**Robot vacuum cleaner for homes**

**Who and why**
- The buyer is an appliance brand that sells through retail chains and reopens the price every year.
- It wants a middle-priced robot that maps the home, cleans in rows and returns to its dock. Cost matters, but so do returns.

**Volume and maker**
- 50,000 a year.
- The maker is a plastics moulder with a hand assembly line. Mouldings get no machining afterwards, and moulds with moving side pieces are to be kept few.

**Size and mass**
- At most 370 mm across and 110 mm high, soft bristles excepted.
- At most 3.2 kg empty.

**Performance**
- Rated 14.8 V, 28 W at usual suction; 2.5 kPa at full suction.
- Holds 600 ml of dust, about 0.15 kg. The owner sees how full it is.
- Runs 80 minutes at usual suction and recharges within 6 hours.
- Drives at 0.25 m/s or more.
- Crosses 15 mm thresholds, and cleans hard floors and rugs.
- Picks up dirt along walls and can turn round in a corner.
- Finds its way in the dark, stops at stairs and touches furniture softly.

**Must fit the existing dock**
- Two sprung contacts, 72 mm apart, 49 mm behind the robot's foremost point.
- They work 8 to 14 mm above the floor and supply 19 V, 1 A.
- An infrared beacon stands at the dock's middle.

**Use**
- Dry rooms, dust, grit and long hair. One hour a day for three years.
- The owner empties the dust and clears hair from the main brush without tools.
- The top stays unscratched under daily dusting.

**Standards**
- IEC 60335-2-2 for the appliance, IEC 62133-2 for the battery.

## Design

I start with the loads. At 2.7 kg plus 0.15 kg of dust the robot weighs 28 N, most of it on two driven wheels, about 11 N each. The hard cases are a 15 mm threshold, hair in the brush, and a wheel hanging over an edge.

**A body that can turn in a corner**

A square-fronted body 330 mm wide would sweep a corner at √(165² + 165²) = 233 mm from the axle's middle and jam against walls. A round one, with its wheels on the diameter, turns inside its own 165 mm radius. I choose that, with a sprung bumper round the front half.

To map in the dark I take a bought spinning laser. A camera looking up would save the turret's 18.5 mm, but it needs light. The deck is at 77.5 mm and the turret cap at 96 mm, so the height limit allows it.

The dust bin fills the rear. I put the fan inside it, so the air leaves through the bin's own wall and only the inlet joint parts when the bin comes out. A fan in the body would need a second air joint, and the wheels, roller and battery leave it no room outside the bay. The price is four electrical contacts in a dusty place.

The battery is four 18650 cells of 3.5 Ah, which gives 14.8 V. Laid flat in one row they need at least 65 mm from front to back. Between the roller unit's arms and the caster's well I have about 46 mm, so they lie two by two in a pack 38 mm square and 70 mm long.

Fan and dust sit behind the axle. Two 19 mm square steel blocks in the nose, 38 mm high, weigh 108 g each and put about 2.1 N on the caster. I estimate 3.5 N there with a full bin, to be weighed. That is 216 g of dead weight, and I accept it.

**Wheels that reach down**

A motor on the wheel's own axis would run inboard into the roller unit, whose ends are only about 4 mm from the tyres. So the motor lies 53 mm ahead, on the pivot of a swinging arm, and the arm is the gearbox. Its cable then moves only about 5 mm as the arm swings. Through 30 degrees the wheel drops 53 × sin 30° = 26.5 mm.

A spring pulls with 11 N on a 33 mm lever, which presses the tyre down with 11 × 33/53 = 7 N. That is less than the 11 N it carries, so on a flat floor the arm rests on its upper stop and the body keeps its height.

Three spur stages, 12:48, 12:48 and 12:38, give 50.7:1. The 370-size motor's 4 mN m becomes 0.15 N m at about three-quarters efficiency, or 4.5 N per tyre. The nose rides up a threshold on two 30 degree skids. With friction of 0.3 and about 4.5 N on the caster when the bin is empty, that takes 4.5 × tan 47° = 4.8 N against the 9 N of both wheels. The tyres' own climb is harder: on a 15 mm edge the 11 N sits √(33² − 18²) = 28 mm behind it, so each wheel needs 0.3 N m for a moment, and its tread must hook onto the edge. At the driver's current limit a wheel gives 0.6 N m, or 18 N, so the tyre slips first. The last pinion then sees 0.6/0.0152 = 39 N on 4.8 mm of module 0.8 tooth, about 34 MPa with a form factor of 0.3. Moist PA6 yields at about 45 MPa, so it bears that for short peaks. PA6 and acetal alternate along the train, so unlike plastics mesh.

The wheel turns on two 685 ball bearings in a nose on the arm, and the inner one sits within 0.5 mm of the tyre's middle plane. The hub's collar surrounds the bearing nose as a labyrinth against hair.

**A brush that follows the floor**

A roller fixed to the body would lose the floor or dig into rugs. Mine floats with its housing, motor and guard on two trailing arms: 46 mm × sin 4° = 3.2 mm up and 2 mm down. A soft bellows leads from its 78 × 18 mm outlet to the bin.

The unit weighs about 0.28 kg by estimate. With friction of 0.5 at the 21.4 mm tufts, drag is 2.7 × 0.5 × 0.0214 = 0.03 N m. The 385-size motor gives 0.055 N m through 7.2:1, at 1,200 rpm.

The guard unlatches by two pinch tabs and the roller lifts out. Two side brushes reach 100 + 69 − 165 = 4 mm past the bumper's side.

**Touching and not falling**

The bumper moves 4 mm against a steel leaf and trips one or both of its two switches. Its guide slots widen rearward in a V, so a slanting blow also becomes a rearward stroke. With 6 m/s² of braking, 4 mm stops the robot from at most √(2 × 6 × 0.004) = 0.22 m/s. At 0.3 m/s it would reach the stop, so near obstacles that the laser knows the controller holds it to 0.15 m/s. That takes 0.15²/(2 × 6) = 0.0019 m, or 1.9 mm, and leaves 2.1 mm for the switches. Furniture below the laser's beam is still met at full speed, so the bumper's travel must grow from 4 mm to 0.3²/(2 × 6) = 0.0075 m, or 7.5 mm, plus what the switches take up, with the dock pads kept 49 mm behind the nose. There is no room for it yet: the strip's inner edge stands 4.5 mm off the chassis's front wall, and the switch levers swing little further than 4 mm. Guides, leaf, switches and the places of the pads have to be worked out together. The model below still lacks this, and it holds up the release.

Three infrared sensors watch for stairs, at the nose and ahead of each wheel. None sits at the rear, so it must only back over floor it has just crossed. A switch above each arm cuts the drives when a wheel hangs nearly fully down.

**Making 50,000**

At this number moulds pay, and nearly every plastic piece is injection moulded. Body parts are ABS and gear cases glass-filled PA6. The bin is smoked polycarbonate, so the dust shows once the bin is drawn out. I split the arm's saddles at axle height between chassis and wheel housings: the arms drop in from above and neither mould needs a slide there. Side pieces remain in the bumper, roller housing, bellows, caster fork and bin, where openings face sideways. With the bin's tub, top and lid that makes seven moulds; whether that is few enough is to be asked of the maker. No moulding is machined afterwards.

Seals are die-cut, and the bumper's leaf and the dock pads are stamped. The top is bought toughened glass on foam tape. It resists scratches but weighs 342 g. The turret cap, the keys and the shell round the glass are ABS, which dusting would mark sooner, so they get a clear hard coat on the faces that show, with the glass's seat masked. That costs extra per piece. Motors, fan, laser, battery and sensors are bought.

**Wiring and assembly**

All drives at their ratings draw about 3.1 A, and 6.7 A with the roller and both wheels stalled, so the battery path is for 8 A. One flat board lies over the front with sockets round its edge. Everything in the shell joins it by a single 230 mm lead, plugged in with the shell standing beside the chassis.

The order is: sensors, caster and weights; wheel arms, housings and springs; roller unit and side motors; bumper spring, board and harnesses; bin; shell, closed from below; bumper and its strip; then battery, roller, guard and side brushes. The bin can just as well go in last, since it slides in from the rear. It takes 97 screws. That is a lot of hand work, and the first place to look when the price is reopened.

**Check against the brief**

- Across: met, 330 mm of 370. Height: met, 96 mm of 110. Mass: met, 2.7 kg of 3.2.
- 14.8 V: met. 28 W at usual suction: to be tested. Full suction with every drive at its rating takes about 46 W.
- 2.5 kPa: the fan's rating, with nothing over for losses; to be tested through the filters. If it falls short, the fan must be stronger.
- 600 ml: about 119 cm² of floor by 52 mm gives 0.62 l before posts and ribs. Those take about 0.02 l, which leaves no margin, so to be tested by filling; the lid's 9 mm ribs must get lower if it holds less. Seeing how full it is: met only with the bin drawn out; in its bay, the room behind the filter hides nearly all the dust. Is that enough for the buyer, or is a full-bin sensor worth its price?
- Run time: met on paper, 51.8 Wh/28 W = 111 minutes, so 80 remain after a quarter of the capacity is lost; much past that it falls short. Cells of 3 Ah cost less, but their 95 minutes fall short once a sixth is lost. At full suction it runs 51.8/46 = 1.1 hours.
- Recharge: 3.5 Ah at 0.86 A is 4.1 hours, about 5 with the taper; to be tested, as the electronics draw on the pack meanwhile. At 0.74 A it would be 4.7, nearly 6 with the taper. The charger gives 14.4 W at 16.8 V, from the dock's 19 W. It charges only with the power switch on.
- Speed: met, 0.3 m/s against 0.25; the motor's 5,000 rpm through 50.7:1 would give 0.34.
- Threshold: the bumper strip clears 20 mm; the belly at 11.5 mm and the guard at 7.4 mm don't clear 15 mm and must slide over, with at most the springs' 7 N on each tyre. Their drag against the tyres' grip has to be worked out, then the crossing is to be tested, as are rugs.
- Walls and corners: met by reach and shape; pickup to be tested.
- Darkness, stairs: to be tested. Soft touch: missed until the bumper travels further, then to be tested.
- Dock: met in position; pads 72 mm apart, 49 mm behind the nose, 11 mm above the floor, with an infrared receiver at the nose. Whether the sprung contacts lift so light a nose is to be tested; together they must push with less than the caster's 3.5 N, so I need their force from the buyer.
- Three years' life in dust, grit and hair: to be tested. The brushed motors and the battery are the doubt: they must last about 1,100 hours and 590 full charges by their makers' figures, or be replaced by better ones.
- Emptying and clearing without tools: met, by the bin's latch, the lid's thumb catch and the guard's pinch tabs. The side brushes need a screwdriver.
- Unscratched top: to be tested. The glass should hold. The hard coat on the turret cap, the keys, the deck's rim and the shell's island round the keys is thin and may mark sooner.
- Both standards: to be tested. Price: not costed; that must be done before release.

design.py (build123d, millimetres) builds the pieces and their assembly, and ends with product, the parts list, where each made piece names the folder of its shop programs. Its other words: bodies: what moves as one, the first standing still; joins: how the copies of a body hold; joints: a tree, each at 0 in the pose drawn; stops: copies that meet at the end of a range; couples: gears, screws, belts and cables; followers: pushed along until they touch; rolls: how it runs on the floor; springs: their two ends; cables: drawn only; order: each copy with the way it comes from, and how far; show: about six seconds of the product at work; along: threaded on before the wire is fixed; bends: pressed aside as the other moves; limbs: a latch, tab or flap that bends as part of its piece; yearly: how many are made in a year; spec: the ratings, loads, sizes and flows of such a product; drives: what moves each axis; tools: tool points with their payload. Part 1 of 4:

FILE: design.py
"""Round robot vacuum cleaner with a laser turret and a rear bin that carries the fan. It drives toward +y."""

from functools import cache
from math import acos, asin, atan, cos, degrees, hypot, pi, radians, sin, sqrt, tan

from build123d import *


# Walls and draft
WALL, THICK, THIN = 2, 2.2, 1.8
CORNER_R, ROOT_R = 0.9, 0.5  # inside corners between walls, and the roots of ribs
DRAFT, SHUT_DRAFT = 0.6, 3.2  # the second at the edges of windows where the mould's halves shut on each other
BIG_PILOT, BIG_CLEAR, BIG_BOSS = 2.3, 3.3, 6.4  # 2.9 thread-forming screws
PILOT, CLEAR, BOSS = 1.7, 2.5, 4.8  # 2.2 thread-forming screws
PC_PILOT, BIG_PC_PILOT = 1.9, 2.5  # wider in the bin's polycarbonate, which a tight thread would craze
PIN_SEAT, PIN_FEET = 1.98, (1, 3.7)  # 2 mm gear pins, each pressed home in one blind hole; the other leaves 0.6 for the pin's tolerance

# Body
BELLY, FLOOR, FLAT_R = 11.5, 13.7, 135.5
RIM_R, CREASE, SEAM = 162, 23, 24
SHOULDER_R, SHOULDER_Z, DECK_R, DECK = 159, 74.5, 155.5, 77.5
GLASS_R, GLASS_SEAT, CEILING = 153.5, 75.3, 73.1
TAPE_R, TAPE_T, TAPE_BED = (140, 150), 0.8, 74.7  # the glass floats on foam tape, which takes up 0.5 of thermal growth
NOSE_R, LEDGE_R, LEDGE_Z, NOSE_TOP, NOSE_HALF = 152, 157, 22.3, 59.7, 75  # front wall, behind the bumper
TOWERS = [(119, -84), (143, -36), (62, 50), (66, 124), (31, 136.5)]  # shell screws, each side
TOWER_D, WELL_D, TOWER_TOP = 11.4, 7.4, 48
ROOF, ROOF_GRID = 69.5, 24  # ribbed roof of the bay: it keeps the bin level and its lid down

# Turret
TURRET, CAP_R, CAP_TOP, CAP_BAND, CAP_SLOT = (0, 38), 35.6, 96, 93.4, 87.4
CAP_LEG, CAP_WINDOW = (29, 14.8), (30, 14)
HEAD_R, SCAN_Z = 27.3, 82.5
LIDAR_Z, LIDAR_EAR_R, LIDAR_MOTOR, BELT_Z = 62, 40, (-43, -16), 68
HEAD_PULLEY, MOTOR_PULLEY, BELT_D = 24, 4, 1.5  # 6:1
KEYS, KEY_X, KEY_D, KEY_ARM, KEY_BOARD_Z, KEY_SCREW_X = (0, 108), 14, 12, 74.2, 67.4, 24.5  # start and home keys

# Bumper
BUMPER_R, BUMPER_FOOT, BUMPER_TOP, BUMPER_TOP_R = 165, 28, 72.8, 161.4
BUMPER_END, BUMPER_TRAVEL, STRIP_FOOT = 4.6, 4, 20
STRIP_SCREW_R, STRIP_SCREW_ANGLES, STRIP_BOSS_TOP = 160.8, (10, 42, 74, 106, 138, 170), 35
GUIDE_PEG, RUNNER = (155, 14), (149.5, 44)  # the bumper's ends are guided by pegs and carried by runners on the ledge
BUMPER_SWAY, SWAY_ANGLE = 1.5, 40  # the pegs' slots open rearward in a V, which turns a slanting blow into a rearward stroke
PANE_HALF, PANE_Z = 104, (47.5, 58)  # infrared window
PUSHER_X, PUSHER_Y, BUMP_SWITCH, BUMP_SWITCH_Z = 56, 138.6, (46, 125.5), 64.2
LEAF_Y, LEAF_Z, LEAF_T, LEAF_WIDTH, LEAF_SEAT, LEAF_SCREW = 152.3, 36.5, 0.3, 7, 45.3, (23, 145.5)
LEAF_NECK, LEAF_EAR, LEAF_R, LEAF_ARM, LEAF_TIP, LEAF_BENDS = 10, 3.7, 1.2, 36.5, 4, (4, -35)

# Wheels and their arms
AXLE_Z, TYRE_R, TYRE_W, TRACK, TREAD_BLOCKS, TREAD_GROOVE, HUB_R = 33, 33, 18, 216, 24, 0.9, 28
ARM_X, ARM_DROP = 119, 30  # the gear case is the swing arm; the motor lies on its pivot
WHEEL_STAGES = [(0.5, 12, 48), (0.6, 12, 48), (0.8, 12, 38)]  # module, pinion, wheel: 50.7:1
SHIFT, BACKLASH = 0.3, 0.1
GEAR_AT = [sum(m * (a + b) / 2 for m, a, b in WHEEL_STAGES[:k]) for k in range(4)]
ARM = GEAR_AT[-1]
CASE_R, CASE_RIM, CASE_SCREWS = (15.5, 18.8), 10.8, [(-11, 0), (42, 18.8), (42, -18.8)]
PINION_TOP, KEEPER_D, KEEPER_GAP = 6, 7, 0.6  # a collar in the cover keeps the motor's pinion in mesh
SLEEVE_D, TRUNNION_D, MOTOR_HOLES = 28.4, 8, 17  # 370-size motor
LEVER, LEVER_HALF, SPRING_POST, SPRING_D = 33, 4, (128, -22), 7
POST_TOP = AXLE_Z + LEVER + SPRING_D / 2 + 0.1
HOOK_SEAT, RIB_END = AXLE_Z + LEVER - 0.4, 10  # of the rib through the spring's post
WELL = [(97.5, -35.5), (119, -35.5), (139, -21), (139, 33), (134, 36), (134, 69.8), (97.5, 69.8)]
HOOD_TOP, HOOD_SCREWS = 56.8, [((132.2, -32.7), (129.5, -29)), ((139.5, 46), (135, 46)), ((92, 70.5), (97, 69.8))]
DROP_SWITCH, DROP_FINGER, DROP_LEAN = (110.5, 37.6), 31, 22  # a finger on the arm reaches the switch in the last 7 degrees of the drop
WIRE_GUIDES = (132.6, 138)  # on the housing's roof, outboard of the spring

# Caster
CASTER, CASTER_WELL_R, CASTER_ROOF, CASTER_BOSS_TOP = (0, 120), 17.5, 26.2, 37
CASTER_R, CASTER_W, TRAIL, STEM_D = 9, 15, 4.5, 4
SKID_X, SKID_Y, SKID_Z = 20, (121, 124, 149.5), 4  # two skids of 30 degrees lift the nose over a threshold, until the roller meets it
CASTER_BEAD, BEAD_D, FINGER_HALF, FINGER_TOP = 44.4, 3.3, 1.5, 45.3  # two fingers over the bush snap into the stem's groove, and let go at about 25 N

# Roller unit
ROLLER_Y, ROLLER_Z, ROLLER_R, CORE_R, ROLLER_X, TUNNEL_R = 6, 21.5, 20, 10, (-76, 74), 21.6
# The unit floats on two trailing arms. It is drawn with the tufts' tips at the floor; its weight bends them and sinks the roller 2 more, and a rug lifts it 3.2
TUFT_R, FLOAT_Y, FLOAT_Z, FLOAT_SINK, FLOAT_RISE = 21.4, 52, 20, 2.5, 4
FLOAT_ARM, FLOAT_PIN, FLOAT_SCREW_X, LUG_Y, RISE_POST = (39, 42), (4, 48.4), 51, -30.3, (35, -10)
TUFTS, TUFT_SWEEP, ROLLER_POSTS, DRIVE_SQUARE = 33, 4.5, (-50, -18, 16, 48), 7
ROLLER_STAGES = [(0.8, 13, 45), (0.8, 12, 25)]  # 7.2:1
ROLLER_GEAR_AT = [sum(m * (a + b) / 2 for m, a, b in ROLLER_STAGES[k:]) for k in (2, 1, 0)]
DRIVE_X, DRIVE_ANGLE, DRIVE_RIM = 79.5, 58, 12
DRIVE_EARS, DRIVE_SCREWS = [(29, 22), (29, -22)], [(14.8, 22.3), (14.8, -22.3), (48.5, 0)]
HOUSING_FOOT, HOUSING_LEDGE, HOOK_X = 12.5, 14.7, (-62, 60)
MOUTH_HALF, MOUTH_Z, DUCT_BACK, DUCT_TOP = 39, (33, 51), -24.2, 53.6
GUARD_X, GUARD_Y, GUARD_Z, GUARD_TOP = (-94.6, 86), (-31.8, 30.5), 7.4, HOUSING_FOOT - 0.2
LIP_X, LIP_FOOT, LIP_SCREWS, LIP_SCREW_Y = (-79, 77), 3, (-68, -23.5, 21.5, 66), -27
TAB_X, TAB_W = (-46, 44), 14.7

# Side brushes
SIDE_BRUSH, SIDE_REACH, SIDE_SLOPE, SIDE_POSE = (100, 92), 69, 19, (121, 50)  # the tips pass the bumper's side by 4
SIDE_ARMS, SIDE_ROOT, SIDE_DISH = (0, 180), (17.5, 16.6), 38
SIDE_SEAT, SIDE_EAR_R, SIDE_EAR_ANGLES, PEG_AF, PEG_END = 24.6, 20, (105, 225, 345), 5.5, 15.4

# Bin
BIN_FRONT, BIN_HALF, FLARE_Y, FLARE_ANGLE = -34, 92, -79.3, 39.4
SPLIT, BIN_TOP, BIN_GAP, BIN_OVERTRAVEL, BIN_TRAVEL = 50, 69.2, 0.5, 0.3, 140
BIN_POSTS = [(41.5, -148.5), (108.5, -107), (66, -39.3)]  # each side
SLOT_Z, SLOT_H, SLOT_X = (32.2, 37, 41.8, 46.6, 55, 59.8, 64.6), 2.5, (-111, -68.6)
EXHAUST_ANGLE, EXHAUST_WALL, FAN_AT, FAN_Z, FAN_R, FAN_EARS = 238, 148, (113, 6), 27, 30, (80, 260)
FAN_EAR_R, FAN_SPIGOT, CUSHION = 36, 5.2, 1.2  # the fan floats between rubber rings
SNOUT_Y, SNOUT_W, SNOUT_H, SNOUT_END = -14, 28, 24, 32
WINDOW_HALF, WINDOW_Z = 18, (40.3, 64.8)
LATCH_Y, LATCH_HALF, LATCH_U, LATCH_FOOT, BLADE_HALF, BLADE_TOP, LATCH_TRAVEL = -146.3, 17.1, (41.6, 61), 28, 11.8, 72.3, 3.5
LATCH_SPRING_Y, GRIP_HALF, GRIP_Y, GRIP_Z = -152.3, 32.8, -136, 21.5
FILTER_X, FILTER_Y, FILTER_FOOT, FILTER_WALL, FAN_WALL = (-19, 71), (-121.2, -132), 22, -118, (-22, -67)
BLADE_DEPTH, BLADE_RAMP, LATCH_SPARE = 6, 30, 0.5
SEAL = [(-75.3, -47), (75.3, -47), (75.3, -136.3), (-23.3, -136.3), (-23.3, -69), (-75.3, -69)]  # round the lid's gasket
LID_LEDGE, LID_HINGE, KNUCKLE_X, KNUCKLE_R, LID_WING, LID_OPEN = 3.8, (-45.7, 67), (80, 88), 2.2, 45, 154
LID_REST, WING_T = BIN_FRONT - WALL, 4  # the open lid lies on the front wall, well away from its pins
CATCH_X, CATCH_HALF, CATCH_WALL, CATCH_Z, CATCH_PRESS = 29, 7, -140, (55, 62.1), 11  # the lid's thumb catch has a closed room beside the latch
RAIL_END, LAP, FLUTE_FOOT, FLUTE_ANGLES = -99, 1.5, 33, [(278.8, 8), (287.7, 14), (300.5, 15)]  # flutes: the first of each row, and how many
FILTER_SEAL, FILTER_INSET = 3, 2.2  # foam round the filter, and the room that it has
CONTACTS_ALONG, CONTACTS_Z = 14, 33  # fan contacts on the left flare, one above the other, so that each finger wipes along its own pad

# Electrics
BATTERY, BATTERY_SIZE, BATTERY_ROOM, BATTERY_ROOF = (0, 78.4), (70, 38, 38), (46, 19.7), 52.2
HATCH_HALF, HATCH_SCREW_X, LEAD_HOLE = (58, 22), 52.5, (40.5, 66)
BOARD_Z, BOARD_T, BOARD_SCREWS = 58, 1.6, [(42, 93), (26, 79)]
BOARD = [(48, 60), (78, 60), (78, 105), (60, 120.5), (-60, 120.5), (-78, 105), (-78, 60), (-48, 60), (-48, 74), (48, 74)]
SOCKETS = {  # mouth of each side-entry socket on the main board, and the way it faces
    "left wheel": (-69.7, 60, 270), "right wheel": (69.7, 60, 270), "fan": (-56, 60, 270), "roller": (55, 60, 270), "shell": (-38.7, 74, 270), "battery": (39.5, 74, 270),
    "speaker": (-78, 74.5, 180), "left cliff": (-78, 84, 180), "left drop": (-78, 92.3, 180), "left brush": (-78, 100.2, 180),
    "switch": (78, 74.5, 0), "right cliff": (78, 84, 0), "right drop": (78, 92.3, 0), "right brush": (78, 100.2, 0), "pads": (-24, 120.5, 90), "nose cliff": (-14, 120.5, 90)}
KEY_BOARD = (28, -18, 12)
KEY_SOCKETS = {  # the key board gathers all that hangs in the shell
    "trunk": (-14, KEY_BOARD[1], 270), "lidar": (14, KEY_BOARD[1], 270), "left bumper": (-21, KEY_BOARD[2], 90), "dock eye": (-5, KEY_BOARD[2], 90), "wall eye": (10, KEY_BOARD[2], 90), "right bumper": (21, KEY_BOARD[2], 90)}
PAD_AT, PAD_HALF, PAD_T, PAD_TAB, PAD_FOLD = (36, 116), 8, 0.4, 6, 3
CLIFF_AT, CLIFF_TOP, CLIFF_HALF, CLIFF_EAR = [((0, 145), 0), ((121, 77), 180), ((-121, 77), 0)], 33, (6, 3), 9.5  # at the nose, and ahead of each wheel
EYE_ANGLES, EYE_R, EYE_TOP, EYE_PEG = (90, 55), 144, 57, (6, 0)  # dock receiver and wall sensor; a peg aims each
WEIGHT_AT, WEIGHT_SIDE, WEIGHT_Z = (47, 115), 19.05, (16, 54)  # 3/4 inch bar in the nose balances the fan and the dust behind the axle: 3.5 N stay on the caster
SPEAKER, SPEAKER_SEAT, ROCKER, ROCKER_Z = (-129, -54), 23.5, (109, -55), 17
GRILLE = [(0, 1), (5, 6), (10, 12)]  # rings of sound holes: radius, and how many


def belly_z(r):
    """Height of the underside at radius r."""
    return BELLY + max(r - FLAT_R, 0) * (CREASE - BELLY) / (RIM_R - FLAT_R)


def rim_r(z):
    """Radius of the side wall at height z."""
    return RIM_R - (z - SEAM) * (RIM_R - SHOULDER_R) / (SHOULDER_Z - SEAM)


def bumper_r(z):
    return BUMPER_R - (z - BUMPER_FOOT) * (BUMPER_R - BUMPER_TOP_R) / (BUMPER_TOP - BUMPER_FOOT)


def polar(r, angle, at=(0, 0)):
    return at[0] + r * cos(radians(angle)), at[1] + r * sin(radians(angle))


def paired(points):
    """Each point on the left, then on the right."""
    return [(side * x, y) for x, y in points for side in (-1, 1)]


def spot(place, x=0, y=0, z=0):
    """A point of a placed piece, in the robot's frame."""
    return tuple(round(v, 2) for v in (place * Pos(x, y, z)).position)


# Places of the units
DOWN = Rot(180, 0, 0)
ARMS = [Plane((side * ARM_X, ARM, AXLE_Z), x_dir=(0, -1, 0), z_dir=(side, 0, 0)).location for side in (-1, 1)]
UNIT = Pos(0, ROLLER_Y)
DRIVE = UNIT * Plane((DRIVE_X, 0, ROLLER_Z), x_dir=(0, *polar(1, DRIVE_ANGLE)), z_dir=(1, 0, 0)).location
ROLLER = UNIT * Pos(0, 0, ROLLER_Z) * Rot(DRIVE_ANGLE - 90, 0, 0)
EXHAUST = Rot(0, 0, EXHAUST_ANGLE)
FAN = EXHAUST * Pos(*FAN_AT, FAN_Z)
CONTACTS = Pos(*polar(CONTACTS_ALONG, 270 - FLARE_ANGLE, (-BIN_HALF, FLARE_Y))) * Rot(0, 0, 90 - FLARE_ANGLE)
CLIFFS = [Pos(*at) * Rot(0, 0, angle) for at, angle in CLIFF_AT]
EYES = [Pos(*polar(EYE_R, angle)) * Rot(0, 0, angle - 90) for angle in EYE_ANGLES]
SIDE_EARS = paired([polar(SIDE_EAR_R, angle, SIDE_BRUSH) for angle in SIDE_EAR_ANGLES])
LIDAR_EARS = [polar(LIDAR_EAR_R, angle, TURRET) for angle in range(45, 360, 90)]
CAP_LEGS = paired([CAP_LEG, (CAP_LEG[0], -CAP_LEG[1])])
STRIP_SCREWS = [polar(STRIP_SCREW_R, angle) for angle in STRIP_SCREW_ANGLES]
FLOAT_SCREWS, SADDLE_TOP = paired([(FLOAT_SCREW_X, FLOAT_Y)]), FLOAT_Z + FLOAT_PIN[0] / 2 + 0.15
WEIGHT_SCREWS = paired([(WEIGHT_AT[0], WEIGHT_AT[1] + WEIGHT_SIDE / 2 + 3.7)])
SWITCH_HOLE = 4.75  # subminiature microswitch: two holes 9.5 apart


# Sketches
def rect(x0, x1, y0, y1, r=0):
    with BuildSketch() as sketch:
        with Locations(((x0 + x1) / 2, (y0 + y1) / 2)):
            RectangleRounded(abs(x1 - x0), abs(y1 - y0), r) if r else Rectangle(abs(x1 - x0), abs(y1 - y0))
    return sketch.sketch


def box(half_x, half_y, at=(0, 0), r=0):
    return rect(at[0] - half_x, at[0] + half_x, at[1] - half_y, at[1] + half_y, r)


def disc(d, *centres):
    with BuildSketch() as sketch:
        with Locations(*(centres or [(0, 0)])):
            Circle(d / 2)
    return sketch.sketch


def ring(outer, inner, *centres):
    return disc(outer, *centres) - disc(inner, *centres)


def outline(points, r=0, grow=0):
    with BuildSketch() as sketch:
        Polygon(*points, align=None)
        if grow:
            offset(amount=grow, kind=Kind.INTERSECTION)
        if r:
            fillet(sketch.vertices(), r)
    return sketch.sketch


def bar(a, b, width):
    """A round-ended bar from a to b."""
    with BuildSketch() as sketch:
        SlotCenterPoint(((a[0] + b[0]) / 2, (a[1] + b[1]) / 2), b[:2], width)
    return sketch.sketch


def joined(*sketches):
    with BuildSketch() as sketch:
        for one in sketches:
            add(one)
    return sketch.sketch


def both(sketch):
    """The sketch and its mirror image on the other side."""
    return joined(sketch, sketch.mirror(Plane.YZ))


def hull(*circles):
    """The outline that a band takes round circles (x, radius) in a row."""
    leans = [asin((r1 - r0) / (x1 - x0)) for (x0, r0), (x1, r1) in zip(circles, circles[1:])]
    touch = lambda circle, lean, side: (circle[0] - circle[1] * sin(lean), side * circle[1] * cos(lean))
    with BuildSketch() as sketch:
        with BuildLine():
            for side in (1, -1):
                for k, lean in enumerate(leans):
                    Line(touch(circles[k], lean, side), touch(circles[k + 1], lean, side))
                    if k:
                        ThreePointArc(*(touch(circles[k], a, side) for a in (leans[k - 1], (leans[k - 1] + lean) / 2, lean)))
            for circle, lean, way in ((circles[0], leans[0], -1), (circles[-1], leans[-1], 1)):
                ThreePointArc(touch(circle, lean, 1), (circle[0] + way * circle[1], 0), touch(circle, lean, -1))
        make_face()
    return sketch.sketch


def teeth(module, count, shift, phase=0):
    """Involute spur teeth, 20 degrees; one tooth points at the angle phase."""
    pressure, pitch = radians(20), module * count / 2
    base, root, tip = pitch * cos(pressure), pitch - module * (1.25 - shift), pitch + module * (1 + shift)
    involute = lambda a: tan(a) - a
    half = lambda r: degrees((pi / 2 + 2 * shift * tan(pressure) - BACKLASH) / count + involute(pressure) - involute(acos(min(base / r, 1))))
    start = max(base, root)
    radii, edges = (start, (start + tip) / 2, tip), []
    for k in range(count):
        middle = phase + k * 360 / count
        for side in (-1, 1):
            edges.append(Edge.make_three_point_arc(*(polar(r, middle + side * half(r)) for r in radii)))
            if root < start:
                edges.append(Edge.make_line(*(polar(r, middle + side * half(start)) for r in (root, start))))
        edges.append(Edge.make_line(polar(tip, middle - half(tip)), polar(tip, middle + half(tip))))
        edges.append(Edge.make_line(polar(root, middle + half(start)), polar(root, middle + 360 / count - half(start))))
    return joined(Face(Wire.combine(edges)[0]))


# Features
def drafted(sketch, base, tip, draft=DRAFT, plane=Plane.XY):
    """The sketch extruded from base to tip, narrowing by the draft."""
    way = plane.z_dir * (1 if tip > base else -1)
    neutral, solids = Plane(plane.origin + plane.z_dir * base, z_dir=way), []
    for face in sketch.faces():
        solid = Solid.extrude(plane.offset(base) * face, way * abs(tip - base))
        solids.append(solid.draft([f for f in solid.faces() if abs(f.normal_at().dot(way)) < 0.5], neutral, draft) if draft else solid)
    return Part(solids)


def turned(profile, at=(0, 0), start=0, arc=360):
    """A profile of (radius, z) revolved about an upright axis."""
    with BuildPart() as part:
        with BuildSketch(Plane((*at, 0), x_dir=(*polar(1, start), 0), z_dir=(*polar(1, start - 90), 0))):
            Polygon(*profile, align=None)
        revolve(axis=Axis((*at, 0), (0, 0, 1)), revolution_arc=arc)
    return part.part


def pad(sketch, base, tip, draft=DRAFT, plane=Plane.XY):
    add(drafted(sketch, base, tip, draft, plane))


def pocket(sketch, mouth, floor, draft=DRAFT, plane=Plane.XY):
    add(drafted(sketch, mouth, floor, draft, plane), mode=Mode.SUBTRACT)


def holes(d, centres, z0, z1, plane=Plane.XY):
    pocket(disc(d, *centres), z0, z1, 0, plane)


def pilots(d, centres, mouth, floor):
    """Deep cored holes for thread-forming screws: d across at 3 mm from the mouth."""
    pocket(disc(d + 0.06, *centres), mouth, floor)


def trim(solid):
    add(solid, mode=Mode.INTERSECT)


def cut(solid):
    add(solid, mode=Mode.SUBTRACT)


def corners(solid, hollow=True):
    """The sharp edges of a solid: its inside corners, or else its outside ones."""
    owners = {}
    for face in solid.faces():
        for edge in face.edges():
            owners.setdefault(edge, []).append((face.normal_at(edge @ 0.5), edge % 0.5))
    turn = lambda near, far: near[0].cross(near[1]).dot(far[0]) * (1 if hollow else -1)
    return ShapeList(edge for edge, pair in owners.items() if len(pair) == 2 and turn(*pair) > 0.7)


def level(edges, *heights):
    """Those of the edges that lie flat at one of the heights."""
    return edges.filter_by(lambda edge: any(all(abs((edge @ t).Z - z) < 0.01 for t in (0, 0.3, 1)) for z in heights))


def longer(edges, length):
    return edges.filter_by(lambda edge: edge.length > length)


def bay(grow=0):
    """The bin from above: straight between the wheels, then flared out to the rim."""
    right = [(BIN_HALF, BIN_FRONT), (BIN_HALF, FLARE_Y), polar(60, 270 + FLARE_ANGLE, (BIN_HALF, FLARE_Y))]
    right.append((right[-1][0], -175))
    return outline([*right, *((-x, y) for x, y in right[::-1])][::-1], grow=grow)


def underside(*above):
    """The belly, its cone and the blend into the side wall, then on through the points (radius, z) to the axis."""
    blend = RIM_R - (SEAM - CREASE) * cos(atan((CREASE - BELLY) / (RIM_R - FLAT_R)))
    with BuildPart() as part:
        with BuildSketch(Plane.XZ):
            with BuildLine():
                Polyline((RIM_R, SEAM), *above, (0, BELLY), (FLAT_R, BELLY), (blend, belly_z(blend)))
                TangentArc((RIM_R, SEAM), (blend, belly_z(blend)), tangent=(0, -1))
            make_face()
        revolve(axis=Axis.Z)
    return part.part


def rounded_bay(grow, foot, top, radius):
    """The bay's room from foot to top, with a round along the upper edge of each flare."""
    with BuildPart() as room:
        pad(bay(grow), foot, top)
        fillet([edge for edge in room.edges().group_by(Axis.Z)[-1] if 0.1 < abs((edge % 0).X) < 0.9], radius)
    return room.part


def hood_ears(d):
    return joined(*(joined(disc(d, at), bar(at, wall, 4)) for at, wall in HOOD_SCREWS))


def finger_taper():
    """The caster's snap fingers narrow toward their tips."""
    return drafted(box(FINGER_HALF, 5, CASTER), CASTER_BOSS_TOP, FINGER_TOP, SHUT_DRAFT)


def brush_dishes():
    return [turned([(0, BELLY - 1), (SIDE_DISH + 1.3, BELLY - 1), (16.5, 20.1), (0, 20.1)], at) for at in paired([SIDE_BRUSH])]


# Body
@cache
def make_chassis():
    inner = lambda r: belly_z(r) + 2.4
    root, wall_top, step = BELLY + 1, LEDGE_Z + WALL, NOSE_R - WALL
    towers, brushes, well = paired(TOWERS), paired([SIDE_BRUSH]), outline(WELL, 2, -0.1)
    bay_ear, weights, (peg_x, peg_y) = spot(CONTACTS, 0, 8.5)[:2], lambda grow: both(box(WEIGHT_SIDE / 2 + grow, WEIGHT_SIDE / 2 + grow, WEIGHT_AT)), GUIDE_PEG
    feet = lambda: corners(chassis.part).filter_by(lambda edge: edge.center().Z < CREASE and abs((edge % 0.5).Z) < 0.6)
    with BuildPart() as chassis:
        # Pan: a lip for the shell at the rear, a ledge for the bumper at the front
        add(turned([(0, BELLY), (RIM_R, BELLY), (RIM_R, SEAM), (159.5, SEAM), (159.3, 27), (157.8, 27), (157.6, inner(157.6)), (FLAT_R - 0.5, FLOOR), (0, FLOOR)]))
        add(turned([(step, root), (LEDGE_R + 0.3, root), (LEDGE_R + 0.3, wall_top), (step + 0.15, wall_top)], arc=180))
        pad(both(rect(step + 0.5, 158.5, -WALL, 0.5)), root, wall_top)
        pad(ring(2 * NOSE_R + 0.6, 2 * NOSE_R - 5) & rect(-NOSE_HALF, NOSE_HALF, 0, RIM_R), 17, NOSE_TOP)
        pocket(box(27.5, 9, (0, NOSE_R - 3)), NOSE_TOP, LEAF_SEAT)
        # Bay, towers, wheel wells, battery pocket, caster well and brush dishes
        pad(bay(2.8) & disc(316.6), root, SPLIT)
        fillet(feet(), ROOT_R)
        pad(disc(TOWER_D, *towers), root, TOWER_TOP + 1.5)
        fillet(longer(feet(), 1.2), CORNER_R)
        pad(both(joined(outline(WELL, 4, 2.3), hood_ears(BIG_BOSS + 0.4), rect(93, 97, -37, -31.5)) - well), root, AXLE_Z)
        pad(box(BATTERY_ROOM[0] + WALL, BATTERY_ROOM[1] + WALL, BATTERY, 4), root, BATTERY_ROOF + WALL)
        pad(box(HATCH_HALF[0] + WALL, HATCH_HALF[1] + 1.5, BATTERY, 6), root, FLOOR + WALL)
        fillet(level(corners(chassis.part), FLOOR + WALL), CORNER_R)
        pad(disc(12, *paired([(HATCH_SCREW_X, BATTERY[1])])), root, 18.5)
        pad(disc(BIG_BOSS, *paired([(HATCH_SCREW_X, BATTERY[1])])), root, 26)
        pad(disc(2 * (CASTER_WELL_R + WALL), CASTER), root, CASTER_ROOF + WALL)
        pad(joined(rect(-10, 10, 99, 105), rect(-7.7, 7.7, 135, 141)), root, CASTER_ROOF + WALL - 0.5)
        pad(disc(8.6, CASTER), CASTER_ROOF, CASTER_BOSS_TOP)
        add(drafted(disc(6.9, CASTER), CASTER_BOSS_TOP, FINGER_TOP) & finger_taper())
        add([turned([(0, root), (SIDE_DISH + 1, root), (17.3, LEDGE_Z - 0.1), (0, LEDGE_Z - 0.1)], at) for at in brushes])
        # Bosses, rests and seats
        pad(disc(BOSS + 0.4, *SIDE_EARS), root, SIDE_SEAT)
        pad(joined(both(rect(FLOAT_ARM[1] + 0.3, FLOAT_PIN[1] + 1.2, FLOAT_Y - 3.9, FLOAT_Y + 3.9, 1)), disc(BIG_BOSS, *FLOAT_SCREWS)), root, SADDLE_TOP)
        pad(weights(2.1) - weights(0.15), root, 40)
        pad(disc(BIG_BOSS + 0.5, *WEIGHT_SCREWS), root, WEIGHT_Z[1] - 0.05)
        pad(both(joined(*(box(WEIGHT_SIDE / 2 + 1, 0.8, (WEIGHT_AT[0], WEIGHT_AT[1] + way * 7)) for way in (-1, 1)))), root, WEIGHT_Z[0])
        pad(disc(BIG_BOSS + 0.4, bay_ear), root, CONTACTS_Z)
        pad(both(Pos(*LEAF_SCREW) * Rot(0, 0, -degrees(asin(LEAF_SCREW[0] / hypot(*LEAF_SCREW)))) * joined(disc(6.8), rect(-3.4, 3.4, 0, 3.4))), root, LEAF_SEAT)
        pad(disc(BOSS + 0.4, *paired(BOARD_SCREWS)), BATTERY_ROOF + 1, BOARD_Z)
        pad(both(joined(box(6, 1.1, (59, 80)), box(1.1, 4, (65, 109)), box(1.1, 3.5, (24, 106)))), root, BOARD_Z)
        pad(joined(*(place * joined(box(CLIFF_HALF[0] + 1.9, CLIFF_HALF[1] + 2), bar((CLIFF_EAR, 0), (0, 0), BOSS + 0.4)) for place in CLIFFS), CLIFFS[0] * rect(7, CLIFF_EAR, 0, 5.5),
                   both(CLIFFS[1] * rect(-CLIFF_HALF[0] - 1.9, CLIFF_HALF[0] + 1.9, 0, 6))), root, CLIFF_TOP)
        pad(ring(29.4, 25, SPEAKER), root, SPEAKER_SEAT)
        pad(box(11.5, 14.5, ROCKER, 3), root, ROCKER_Z + WALL)
        # The underside rises to the rim
        trim(underside((RIM_R, DECK), (0, DECK)))
        cut(turned([(NOSE_R - 0.1, 10), (NOSE_R + 0.1, LEDGE_Z), (LEDGE_R, LEDGE_Z), (LEDGE_R, 30), (175, 30), (175, 10)], arc=180))
        pad(both(rect(NOSE_R, peg_x + 4.3, 0, peg_y + 6)), wall_top, LEDGE_Z, 0)
        cut(brush_dishes())
        skid = outline([(SKID_Y[0], SKID_Z), (SKID_Y[1], SKID_Z), (SKID_Y[2], belly_z(hypot(SKID_X, SKID_Y[2])) + 0.7), (FLAT_R, BELLY + 1.5), (SKID_Y[0] - 0.2, BELLY + 1.5)])
        add(drafted(both(rect(SKID_X - 1.1, SKID_X + 1.1, SKID_Y[0] - 1, RIM_R)), 20, SKID_Z) & drafted(skid, -30, 30, 0, Plane.YZ))
        # Open from above
        pocket(bay(BIN_GAP) & rect(-170, 170, -180, BIN_FRONT + BIN_OVERTRAVEL), SPLIT, BELLY - 1)
        pad(both(rect(BIN_HALF - 4, 110, RAIL_END, BIN_FRONT + 1)) & bay(1) & disc(2 * FLAT_R - 1), BELLY, BELLY + WALL, 0)
        pocket(box(MOUTH_HALF + 2.8, 4, (0, BIN_FRONT + 2)), SPLIT, MOUTH_Z[0] - 2.5)
        pocket(CONTACTS * box(7.3, 3, (0, 1.5)), SPLIT, CONTACTS_Z)
        pocket(both(outline(WELL, 2, -0.3) - rect(90, 117.5, 41, 75) - rect(110, 140, 62, 75)), FLOOR + 8, BELLY - 1)
        pocket(UNIT * joined(rect(GUARD_X[0] - 0.45, GUARD_X[1] + 0.6, GUARD_Y[0] - 1.7, GUARD_Y[1] + 3.1, 1), rect(DRIVE_X, 95, -15, 23, 1)), 20, BELLY - 1)
        pocket(both(rect(FLOAT_ARM[1] + 2.2, FLOAT_PIN[1] - 0.7, FLOAT_Y - 2.3, FLOAT_Y + 2.3)), SADDLE_TOP, FLOOR)
        pocket(joined(*(place * box(CLIFF_HALF[0] + 0.3, CLIFF_HALF[1] + 0.3) for place in CLIFFS)), CLIFF_TOP, BELLY)
        pocket(joined(*(box(4 + BUMPER_SWAY, 4 + BUMPER_TRAVEL / 2, (x, y - BUMPER_TRAVEL / 2), 3.9) for x, y in STRIP_SCREWS)), wall_top, LEDGE_Z, 0)
        vee = [(1.3, 3), (1.3 + BUMPER_SWAY, 3 - BUMPER_SWAY / tan(radians(SWAY_ANGLE))), (1.3 + BUMPER_SWAY, -3 - BUMPER_TRAVEL)]
        pocket(both(Pos(peg_x, peg_y) * outline([*vee[::-1], *((-x, y) for x, y in vee)])), wall_top, LEDGE_Z, 0)
        for side in (-1, 1):  # saddles of the wheel arms
            holes(SLEEVE_D + 0.3, [(ARM, AXLE_Z)], side * 94.6, side * 99, Plane.YZ)
            holes(TRUNNION_D + 0.3, [(ARM, AXLE_Z)], side * 133, side * 137, Plane.YZ)
            groove = outline([(FLOAT_Y - FLOAT_PIN[0] / 2 - 0.12, FLOAT_Z), (FLOAT_Y + FLOAT_PIN[0] / 2 + 0.12, FLOAT_Z), (FLOAT_Y + 2.2, SADDLE_TOP + 1), (FLOAT_Y - 2.2, SADDLE_TOP + 1)])
            pocket(groove + disc(FLOAT_PIN[0] + 0.24, (FLOAT_Y, FLOAT_Z)), side * FLOAT_ARM[1], side * (FLOAT_PIN[1] + 0.25), 0, Plane.YZ)  # and of the roller unit
        # Open from below
        pocket(box(*BATTERY_ROOM, BATTERY, 2) - both(box(6, 0.9, (41.5, BATTERY[1] + 9))), BELLY, BATTERY_ROOF)
        pocket(box(HATCH_HALF[0] + 0.25, HATCH_HALF[1] + 0.25, BATTERY, 4), BELLY, FLOOR, 0)
        holes(9.4, paired([(HATCH_SCREW_X, BATTERY[1])]), FLOOR, 16.4)
        pocket(box(3.5, 5, LEAD_HOLE, 0.5), BATTERY_ROOF, BATTERY_ROOF + WALL, 0)
        pocket(disc(2 * CASTER_WELL_R, CASTER), BELLY, CASTER_ROOF)
        fillet(level(corners(chassis.part), BATTERY_ROOF, CASTER_ROOF, CASTER_ROOF + WALL), CORNER_R)
        pocket(disc(WELL_D, *towers), BELLY, TOWER_TOP - WALL)
        pocket(box(9.5, 12.5, ROCKER, 1), BELLY, ROCKER_Z)
        pocket(box(6.35, 9.5, ROCKER), ROCKER_Z, ROCKER_Z + WALL, 0)
        pocket(both(joined(*(box(0.6, PAD_TAB / 2 + 0.2, (PAD_AT[0] + way * (PAD_HALF + 0.6), PAD_AT[1])) for way in (-1, 1)))), BELLY, FLOOR + 1, 0)
        grille = [polar(r, k * 360 / count, SPEAKER) for r, count in GRILLE for k in range(count)]
        holes(1.6, grille, BELLY, SPEAKER_SEAT)
        cut([drafted(disc(2.6, at), SPEAKER_SEAT, belly_z(hypot(*at)) + 1.7, 0) for at in grille])  # the pins shut off on level faces
        holes(10.6, brushes, 19, LEDGE_Z)
        bush, bead = STEM_D / 2 + 0.1, BEAD_D / 2
        cut(turned([(0, CASTER_ROOF), (bush + 0.4, CASTER_ROOF), (bush, CASTER_ROOF + 0.4), (bush, CASTER_BEAD - 1.1), (bead, CASTER_BEAD), (bead, CASTER_BEAD + 0.3),
                    (bush + 0.1, CASTER_BEAD + 0.7), (bush + 0.1, CASTER_BEAD + 1), (0, CASTER_BEAD + 1)], CASTER))
        # Screw holes
        holes(BIG_BOSS + 0.4, towers, TOWER_TOP, TOWER_TOP + 2)
        holes(BIG_CLEAR, towers, TOWER_TOP - WALL, TOWER_TOP)
        pilots(BIG_PILOT, paired([at for at, _ in HOOD_SCREWS]), AXLE_Z, 20)
        pilots(BIG_PILOT, FLOAT_SCREWS, SADDLE_TOP, BELLY + 1.2)
        pilots(BIG_PILOT, WEIGHT_SCREWS, WEIGHT_Z[1], 29)
        pilots(BIG_PILOT, [bay_ear], CONTACTS_Z, 16)
        pilots(BIG_PILOT, paired([LEAF_SCREW]), LEAF_SEAT, 20)
        holes(BIG_PILOT, paired([(HATCH_SCREW_X, BATTERY[1])]), 16, 24.5)
        holes(PILOT, SIDE_EARS, SIDE_SEAT, 19.5)
        pad(disc(BOSS, *paired(BOARD_SCREWS)), BATTERY_ROOF, BATTERY_ROOF - 0.8, 0)  # keeps these holes blind, over the cells
        holes(PILOT, paired(BOARD_SCREWS), BOARD_Z, BATTERY_ROOF + 0.3)
        pilots(PILOT, [spot(place, CLIFF_EAR)[:2] for place in CLIFFS], CLIFF_TOP, 21)
    return chassis.part


@cache
def make_upper_shell():
    skirt = lambda z: rim_r(z) - THICK
    cells = joined(*(box(11.3, 11.3, (i * ROOF_GRID, BIN_FRONT - 13 - k * ROOF_GRID)) for i in range(-4, 5) for k in range(5)))
    cells = (cells & bay(-1.4) & disc(312)) - box(BLADE_HALF + 2.5, 10, (0, LATCH_Y - 6))
    switch_screws = paired([(BUMP_SWITCH[0] + way * SWITCH_HOLE, BUMP_SWITCH[1]) for way in (-1, 1)])
    key_screws, eye_screws = paired([(KEY_SCREW_X, KEYS[1])]), [spot(place, 0, -7)[:2] for place in EYES]
    eye_pegs, tape = [spot(place, *EYE_PEG)[:2] for place in EYES], ring(2 * TAPE_R[1] + 1, 2 * TAPE_R[0] - 1)
    with BuildPart() as shell:
        # Deck with the seat of the glass, rear skirt, and the walls of the bay
        add(turned([(0, CEILING), (rim_r(CEILING), CEILING), (SHOULDER_R, SHOULDER_Z), (DECK_R, DECK), (GLASS_R + 1, DECK), (GLASS_R + 0.9, GLASS_SEAT), (0, GLASS_SEAT)]))
        add(turned([(skirt(SEAM), SEAM), (RIM_R, SEAM), (rim_r(CEILING), CEILING), (skirt(CEILING), CEILING)]) & drafted(rect(-170, 170, -170, 0), CEILING, SEAM))
        add(drafted(bay(3), CEILING, SPLIT + 0.2) & turned([(0, SPLIT), (rim_r(SPLIT) - 1, SPLIT), (rim_r(CEILING) - 1, CEILING), (0, CEILING)]))
        pocket(tape, GLASS_SEAT, TAPE_BED, 0)
        cut(rounded_bay(BIN_GAP + 0.3, SEAM - 1, ROOF, 1.6))
        pocket(joined(*(face for face in cells.faces() if face.area > 60)), ROOF, CEILING)
        pocket(rect(-BLADE_HALF - 0.6, BLADE_HALF + 0.6, LATCH_Y - BLADE_DEPTH - LATCH_SPARE, LATCH_Y + 1), ROOF, CEILING)  # catch of the latch
        pocket(box(MOUTH_HALF + 2.8, 4, (0, BIN_FRONT + 2)), SPLIT, MOUTH_Z[1] + 2.5)
        # Ribs over the front half
        pad(both(joined(rect(46, 47.3, -32, 112), rect(46.5, 110, 96, 97.3), rect(46.5, 93, -12, -10.7))), CEILING, CEILING - 2.5, 0)
        # Islands that come through the glass
        pad(joined(disc(74.4, TURRET), bar(*paired([(KEY_X - 2, KEYS[1])]), 21)), GLASS_SEAT, DECK, 0)
        pocket(joined(disc(70, TURRET), bar(*paired([(KEY_X - 2, KEYS[1])]), 17.4)), CEILING, GLASS_SEAT, 0)
        holes(2 * HEAD_R + 2, [TURRET], GLASS_SEAT, DECK)
        holes(KEY_D + 0.5, paired([(KEY_X, KEYS[1])]), GLASS_SEAT, DECK)
        holes(CLEAR, [(x + TURRET[0], y + TURRET[1]) for x, y in CAP_LEGS], GLASS_SEAT, DECK)
        # Bosses
        pad(disc(BIG_BOSS + 0.5, *paired(TOWERS)), CEILING, TOWER_TOP)
        pad(disc(BIG_BOSS, *LIDAR_EARS), CEILING, LIDAR_Z + WALL)
        pad(disc(BOSS, *switch_screws), CEILING, BUMP_SWITCH_Z + 3.2)
        pad(disc(BOSS, *key_screws), CEILING, KEY_BOARD_Z + BOARD_T)
        pad(joined(disc(BOSS + 0.2, *eye_screws), disc(3.6, *eye_pegs)), CEILING, EYE_TOP)
        pad(disc(2, *eye_pegs), EYE_TOP, EYE_TOP - 2, 3)
        lifted = FLOAT_Z + (DUCT_TOP - FLOAT_Z) / cos(radians(FLOAT_RISE)) + (FLOAT_Y - RISE_POST[1] + 1.7) * tan(radians(FLOAT_RISE))
        pad(disc(3.7, *paired([RISE_POST])), CEILING, lifted)  # the roller unit rises against these
        pad(disc(3, KEYS), GLASS_SEAT, KEY_BOARD_Z + 2.5)
        pilots(BIG_PILOT, paired(TOWERS), TOWER_TOP, CEILING)
        pilots(BIG_PILOT, LIDAR_EARS, LIDAR_Z + WALL, CEILING)
        pilots(PILOT, eye_screws, EYE_TOP, CEILING)
        holes(PILOT, switch_screws + key_screws, BUMP_SWITCH_Z, GLASS_SEAT - 0.9)
    return shell.part


def make_glass_tape():
    return sheet(ring(2 * TAPE_R[1], 2 * TAPE_R[0]), TAPE_T)


def make_top_glass():
    with BuildPart() as glass:
        pad(disc(2 * GLASS_R) - disc(76.4, TURRET) - bar(*paired([(KEY_X - 2, KEYS[1])]), 23), 0, 2, 0)
    return glass.part


@cache
def make_turret_cap():
    def window(half):
        with BuildSketch() as arch:
            Polygon((-half - 0.3, DECK - 1), (half + 0.3, DECK - 1), (half, CAP_SLOT), (-half, CAP_SLOT), align=None)
            fillet(arch.vertices().group_by(Axis.Y)[-1], 3.5)
        return arch.sketch

    with BuildPart() as cap:
        add(turned([(0, CAP_TOP), (0, CAP_TOP - WALL), (31, CAP_TOP - WALL), (33.5, CAP_BAND - 1), (33.8, DECK), (CAP_R + 0.1, DECK), (CAP_R - 0.1, CAP_BAND), (31.5, CAP_TOP)]))
        pocket(window(CAP_WINDOW[0]), -40, 40, 0, Plane.XZ)
        pocket(window(CAP_WINDOW[1]), -40, 40, 0, Plane.YZ)
        add(drafted(disc(BOSS + 0.2, *CAP_LEGS), CAP_TOP - 1, DECK) & turned([(0, DECK), (CAP_R - 0.2, DECK), (CAP_R - 0.4, CAP_BAND - 0.5), (31, CAP_TOP - 1), (0, CAP_TOP - 1)]))
        pilots(PILOT, CAP_LEGS, DECK, CAP_BAND - 4)
    return cap.part


@cache
def make_keys():  # two keys on spring arms
    board, arm, keys = KEY_BOARD_Z + BOARD_T, KEY_ARM, paired([(KEY_X, 0)])
    with BuildPart() as moulding:
        pad(disc(KEY_D, *keys), arm, DECK)
        pad(box(KEY_X - 5, 1), arm, arm + 1, 0)
        pocket(disc(KEY_D - 2.8, *keys), arm, DECK - 1.4, 0)
        pad(disc(2.4, *keys), DECK - 1.4, board + 5.25)
        pad(disc(6), arm, GLASS_SEAT, 0)
        pad(disc(6), arm, board)
        holes(3.1, [(0, 0)], board, GLASS_SEAT)
    return moulding.part


# Bumper
def bumper_ends():
    return drafted(rect(-170, 170, BUMPER_END, 170), BUMPER_FOOT, BUMPER_TOP)


def pane_opening(play=0):
    """The window narrows outward, so that the pane goes in from behind."""
    (low, high), outer = PANE_Z, bumper_r(PANE_Z[0]) + 1
    wedge = turned([(outer - 5, low - 0.6 + play), (outer, low + 0.2 + play), (outer, high - 0.2 - play), (outer - 5, high + 0.6 - play)], arc=180)
    return wedge & drafted(box(PANE_HALF - play, 15, (0, low + 5)), -110, -170, plane=Plane.XZ)


def bumper_bosses():
    with BuildPart() as bosses:
        pad(joined(*(joined(disc(BOSS, at), bar(at, polar(STRIP_SCREW_R + 1.2, angle), 3.6)) for at, angle in zip(STRIP_SCREWS, STRIP_SCREW_ANGLES))), BUMPER_FOOT, STRIP_BOSS_TOP)
        holes(PILOT, STRIP_SCREWS, BUMPER_FOOT, STRIP_BOSS_TOP - 1.3)
        x, y = RUNNER
        pad(both(rect(x - 2, sqrt((bumper_r(STRIP_BOSS_TOP) - 1) ** 2 - y ** 2), y - 0.8, y + 0.8)), STRIP_BOSS_TOP, BUMPER_FOOT + 1)
        pad(both(box(1.9, 0.7, RUNNER)), BUMPER_FOOT + 1, LEDGE_Z + WALL + 0.15)
    return bosses.part


def bumper_blank():
    under = BUMPER_TOP - THIN
    with BuildPart() as blank:
        add(turned([(BUMPER_R - WALL, BUMPER_FOOT), (BUMPER_R - 0.8, BUMPER_FOOT), (bumper_r(30.6), 29), (bumper_r(30.6), 30.6), (bumper_r(72), 72),
                    (BUMPER_TOP_R - 0.8, BUMPER_TOP), (154, BUMPER_TOP), (154, under + 0.4), (bumper_r(under - 0.5) - WALL, under - 0.5)], arc=180))
        trim(bumper_ends())
        root = sqrt((bumper_r(under) - 0.7) ** 2 - (PUSHER_X + 1) ** 2)
        pad(both(outline([(PUSHER_X - 0.8, PUSHER_Y), (PUSHER_X + 0.8, PUSHER_Y), (PUSHER_X + 1, root), (PUSHER_X - 1, root)])), under + 0.6, NOSE_TOP + 0.2)
    return blank.part


@cache
def make_bumper():
    with BuildPart() as bumper:
        add(bumper_blank())
        add(bumper_bosses())
        cut(pane_opening())
    return bumper.part


@cache
def make_bumper_window():
    low, high = PANE_Z[0] - 1.7, PANE_Z[1] + 1.6
    skin = lambda a, b, z0, z1, lean: turned([(bumper_r(z0) - a, z0 + lean), (bumper_r(z0) - b, z0), (bumper_r(z1) - b, z1), (bumper_r(z1) - a, z1 - lean)], arc=180)
    with BuildPart() as pane:
        add(skin(WALL + 0.05, WALL + 1.2, low, high, 0.1) & drafted(box(PANE_HALF + 2, 15, (0, low + 6)), -110, -170, plane=Plane.XZ))
        add(skin(0, WALL + 0.5, low + 0.5, high - 0.5, 0) & pane_opening(0.15))
    return pane.part


@cache
def make_bumper_strip():
    floor = STRIP_FOOT + WALL
    with BuildPart() as strip:
        add(turned([(156.5, STRIP_FOOT), (BUMPER_R, STRIP_FOOT), (BUMPER_R, BUMPER_FOOT), (BUMPER_R - 1.9, BUMPER_FOOT), (BUMPER_R - WALL, 24.6), (161.4, floor), (156.5, floor)], arc=180))
        pad(both(rect(GUIDE_PEG[0] - 1.2, 158, 0, GUIDE_PEG[1] + 6)), STRIP_FOOT, floor, 0)
        pad(both(box(1, 3, GUIDE_PEG)), floor, floor + 2.8, 0)
        pad(disc(7.2, *STRIP_SCREWS), STRIP_FOOT + 1, BUMPER_FOOT)
        trim(turned([(0, STRIP_FOOT), (RIM_R, STRIP_FOOT), (BUMPER_R, 24.5), (BUMPER_R, 26.1), (BUMPER_R - 0.1, 27.3), (BUMPER_R - 0.7, BUMPER_FOOT), (0, BUMPER_FOOT)]))
        trim(drafted(rect(-170, 170, BUMPER_END, 170), STRIP_FOOT, BUMPER_FOOT))
        pocket(disc(4.8, *STRIP_SCREWS), STRIP_FOOT, BUMPER_FOOT - WALL)
        holes(CLEAR, STRIP_SCREWS, BUMPER_FOOT - WALL, BUMPER_FOOT)
    return strip.part

def bent_strip(start, heading, steps, t):
    """The edge of a strip t thick: steps are lengths, or (angle, inside radius) bends, to the left if positive. It lies left of the line from start."""
    edges, at = [], start
    for step in steps:
        across = lambda p, h: polar(t, h + 90, p)
        if isinstance(step, tuple):
            angle, way = step[0], 1 if step[0] > 0 else -1
            radius = step[1] + t * (way > 0)
            centre = polar(radius, heading + 90 * way, at)
            points = [(polar(radius, heading + angle * f - 90 * way, centre), heading + angle * f) for f in (0, 0.5, 1)]
            edges += [Edge.make_three_point_arc(*(p for p, _ in points)), Edge.make_three_point_arc(*(across(*p) for p in points))]
        else:
            points = [(at, heading), (polar(step, heading, at), heading)]
            edges += [Edge.make_line(*(p for p, _ in points)), Edge.make_line(*(across(*p) for p in points))]
        if len(edges) == 2:
            edges.append(Edge.make_line(at, across(at, heading)))
        at, heading = points[-1]
    return joined(Face(Wire.combine([*edges, Edge.make_line(at, across(at, heading))])[0]))


@cache
def make_bumper_spring():
    knee = LEAF_SEAT - LEAF_R
    with BuildPart() as leaf:
        pad(both(bent_strip((0, LEAF_Y), 0, [LEAF_NECK + 2, (LEAF_BENDS[0], LEAF_R), LEAF_ARM, (LEAF_BENDS[1], LEAF_R), LEAF_TIP], LEAF_T)), LEAF_Z, LEAF_Z + LEAF_WIDTH, 0)
        pad(bent_strip((LEAF_Y + LEAF_T, LEAF_Z + 1), 90, [knee - LEAF_Z - 1, (90, LEAF_R), 3], LEAF_T), -LEAF_NECK, LEAF_NECK, 0, Plane.YZ)
        pad(box(LEAF_SCREW[0] + LEAF_EAR, LEAF_EAR, (0, LEAF_SCREW[1]), 1), LEAF_SEAT, LEAF_SEAT + LEAF_T, 0)
        holes(BIG_CLEAR, paired([LEAF_SCREW]), LEAF_SEAT, LEAF_SEAT + LEAF_T)
    return leaf.part


@cache
def make_left_gear_case():
    pins = [(x, 0) for x in GEAR_AT[1:3]]
    with BuildPart() as case:
        pad(joined(hull((0, CASE_R[0]), (ARM, CASE_R[1])), disc(5.2, *CASE_SCREWS[1:])), CASE_RIM, 0)
        pad(rect(-LEVER_HALF, LEVER_HALF, 14, LEVER + 4.5, 0.8), CASE_RIM, CASE_RIM - 3.5)
        finger = lambda r0, r1, half: Rot(0, 0, 90 + DROP_LEAN) * rect(r0, r1, -half, half)
        pad(finger(14, DROP_FINGER, 2.1), CASE_RIM, 0)
        pocket(finger(CASE_R[0] + 3.5, DROP_FINGER + 1, 3), CASE_RIM, 3)
        pocket(hull((0, CASE_R[0] - THIN), (ARM, CASE_R[1] - THIN)) - bar(CASE_SCREWS[0], (-15, 0), BOSS), CASE_RIM, WALL)
        # Sleeve round the motor: its end is the inner journal
        add(turned([(12.4, 0), (15.2, 0), (14.95, -21.2), (SLEEVE_D / 2, -21.2), (SLEEVE_D / 2 - 0.03, -24.2), (12.65, -24.2)]))
        holes(6.6, [(0, 0)], 0, WALL)
        holes(3.2, [(0, way * MOTOR_HOLES / 2) for way in (-1, 1)], 0, WALL)
        # Nose with two 685 seats
        pad(disc(15.2, (ARM, 0)), 0, -13)
        cut(turned([(0, -13), (5.7, -13), (5.48, -10.8), (5.48, -8), (4.8, -8), (4.7, -3), (5.48, -3), (5.48, -0.2), (5.7, WALL), (0, WALL)], (ARM, 0)))
        for at, top, foot in zip(pins, (3.5, 7.8), PIN_FEET):
            pad(disc(5, at), WALL, top)
            holes(PIN_SEAT, [at], top, foot)
        pilots(PILOT, CASE_SCREWS, CASE_RIM, WALL)
        holes(2.4, [(0, LEVER)], CASE_RIM, 0)
        feet = longer(corners(case.part), 10)
        fillet(level(feet, WALL) + level(feet, 0).filter_by(lambda edge: edge.radius < CASE_R[0] - THIN), CORNER_R)
    return case.part


def make_right_gear_case():
    with BuildPart() as case:
        add(make_left_gear_case().mirror(Plane.XZ))
    return case.part


@cache
def make_gear_cover():
    plate, dome, keeper = CASE_RIM + THIN, 16.2, PINION_TOP + KEEPER_GAP
    with BuildPart() as cover:
        pad(joined(hull((0, CASE_R[0]), (ARM, CASE_R[1])), disc(5.2, *CASE_SCREWS[1:])), CASE_RIM, plate, 0)
        pad(hull((GEAR_AT[2], 8.2), (ARM, CASE_R[1] - 0.4)), plate, dome + THIN)
        pocket(hull((GEAR_AT[2], 6.5), (ARM, CASE_R[1] - 2.1)), CASE_RIM, dome)
        pad(disc(12), plate, 14.8, 0)
        pad(disc(TRUNNION_D), 14.8, 17.8, 0)
        pad(disc(KEEPER_D), CASE_RIM, keeper)
        pocket(disc(4.6), keeper, 16)
        for x, face, top, floor in zip(GEAR_AT[1:3], (CASE_RIM, dome), (14.6, 19.3), (13.6, 18.3)):
            pad(disc(5, (x, 0)), face + 1, top, 0)
            holes(2.04, [(x, 0)], face, floor)
        holes(CLEAR, CASE_SCREWS, CASE_RIM, plate)
    return cover.part


def d_cut(d):
    """A motor shaft's section, with a flat 0.3 deep."""
    return disc(d) - rect(d / 2 - 0.3, d, -d, d)


def pinion(stage, z0, z1, shaft, phase=0):
    with BuildPart() as gear:
        pad(teeth(stage[0], stage[1], SHIFT, phase) - d_cut(shaft - 0.04), z0, z1, 0)
    return gear.part


def wheel_teeth(stage, gap=180):
    """The stage's large wheel, with a tooth gap toward its pinion, and the room inside its rim."""
    module, _, count = stage
    return teeth(module, count, -SHIFT, gap + 180 / count), module * (count - 3.1) - 3.2


def compound_gear(stage, following, foot, web, face, top):
    """A dished wheel that carries the pinion of the following stage, on a 2 mm pin. The rim's foot carries the gate, and runs 0.6 clear at full end play."""
    outside, inside = wheel_teeth(stage)
    with BuildPart() as gear:
        pad(outside, foot, face, 0)
        pocket(disc(inside), foot, web, 0)
        pad(disc(4.6), web, web - 0.4, 0)
        pad(teeth(following[0], following[1], SHIFT), face, top, 0)
        holes(2.12, [(0, 0)], foot, top)
    return gear.part


def make_wheel_pinion():
    return pinion(WHEEL_STAGES[0], 2.3, PINION_TOP, 2)


def make_first_gear():
    return compound_gear(*WHEEL_STAGES[:2], 2.7, 4, 5.9, 10.6)


def make_second_gear():
    return compound_gear(*WHEEL_STAGES[1:], 6.8, 8.3, 10.3, 16)


def make_axle_gear():
    outside, inside = wheel_teeth(WHEEL_STAGES[2])
    with BuildPart() as gear:
        pad(outside, 10.9, 15.7, 0)
        pocket(disc(inside), 15.7, 13.4, 0)
        add(turned([(0, WALL), (3.4, WALL), (3.4, 2.6), (4.1, 2.6), (4.2, 10.9), (0, 10.9)]))
        pocket(disc(5.18), WALL, 7.1)
        pocket(box(1.83, 1.83, r=0.2), 7.1, 13.4)
    return gear.part


AXLE_HEAD, AXLE_SQUARE, AXLE_GROOVE, AXLE_END, AXLE_HEX, AXLE_AF, AXLE_NECK = (-19.5, -17), (7, 13.4), (13.45, 14.15), 15.6, 8, 3.5, 2.3


def make_axle():
    """The hexagon drives the hub, the square takes the gear; groove for a DIN 6799 2.3 clip."""
    with BuildPart() as axle:
        with BuildSketch(Plane.XY.offset(AXLE_HEAD[0])):
            RegularPolygon(AXLE_HEX / 2, 6, major_radius=False)
        extrude(amount=AXLE_HEAD[1] - AXLE_HEAD[0])
        pad(disc(5), AXLE_HEAD[1], AXLE_SQUARE[0], 0)
        pad(box(AXLE_AF / 2, AXLE_AF / 2), *AXLE_SQUARE, 0)
        pad(disc(3.2), AXLE_SQUARE[1], AXLE_END, 0)
        pocket(ring(4, AXLE_NECK), *AXLE_GROOVE, 0)
    return axle.part


TYRE_MID = TRACK / 2 - ARM_X


@cache
def make_wheel_hub():
    back, front = TYRE_MID - TYRE_W / 2, TYRE_MID + TYRE_W / 2
    with BuildPart() as hub:
        add(turned([(0, back + 0.4), (HUB_R - 2.2, back + 0.4), (HUB_R - 1.8, back), (HUB_R - 0.1, back), (HUB_R, TYRE_MID), (HUB_R - 0.1, front), (HUB_R - 1.7, front), (HUB_R - 1.9, back + 2.4), (0, back + 2.4)]))
        pad(ring(19.9, 16.2), back + 2.4, front - 1, 1)  # labyrinth round the nose
        pad(disc(12.4), back + 2.4, -15, 0)
        pad(disc(6.8), -15, -13, 0)
        pad(joined(*(Rot(0, 0, angle) * rect(9, HUB_R - 1, -0.7, 0.7) for angle in range(30, 360, 60))), back + 2.4, front - 6)
        fillet([edge for edge in corners(hub.part) if hypot(edge.center().X, edge.center().Y) > 9 and edge.length > 2], ROOT_R)
        pad(joined(*(Rot(0, 0, angle) * rect(HUB_R - 1, HUB_R + 1.3, -3, 3) for angle in range(15, 360, 30))), TYRE_MID, TYRE_MID + 2)  # keys for the tread
        with BuildSketch(Plane.XY.offset(back)):
            RegularPolygon(AXLE_HEX / 2 + 0.05, 6, major_radius=False)
        extrude(amount=AXLE_HEAD[1] - back, mode=Mode.SUBTRACT)
        pocket(disc(5.22), AXLE_HEAD[1], -13)
    return hub.part


@cache
def tread():
    """Two staggered rows of blocks."""
    half, pitch = TYRE_W / 2, 360 / TREAD_BLOCKS
    side = [(HUB_R - 0.5, half), (TYRE_R - 1.1, half), (TYRE_R - 0.2, half - 1), (TYRE_R, TREAD_GROOVE)]
    with BuildPart() as blank:
        add(turned([*((r, TYRE_MID - z) for r, z in side), *((r, TYRE_MID + z) for r, z in side[::-1])]))
        for way in (-1, 1):
            slots = joined(*(Rot(0, 0, pitch * (k + 0.5 + way / 4)) * rect(TYRE_R - 1.7, TYRE_R + 1, -1.6, 1.6) for k in range(TREAD_BLOCKS)))
            pocket(slots, TYRE_MID + way * half, TYRE_MID + way * 0.3, 1)
    return blank.part


def tread_groove():
    return turned([(TYRE_R - 0.9, TYRE_MID - 0.4), (TYRE_R + 0.2, TYRE_MID - TREAD_GROOVE - 0.05), (TYRE_R + 0.2, TYRE_MID + TREAD_GROOVE + 0.05), (TYRE_R - 0.9, TYRE_MID + 0.4)])


def make_tyre():
    with BuildPart() as tyre:
        add(tread())
        cut(tread_groove())
        cut(make_wheel_hub())
    return tyre.part
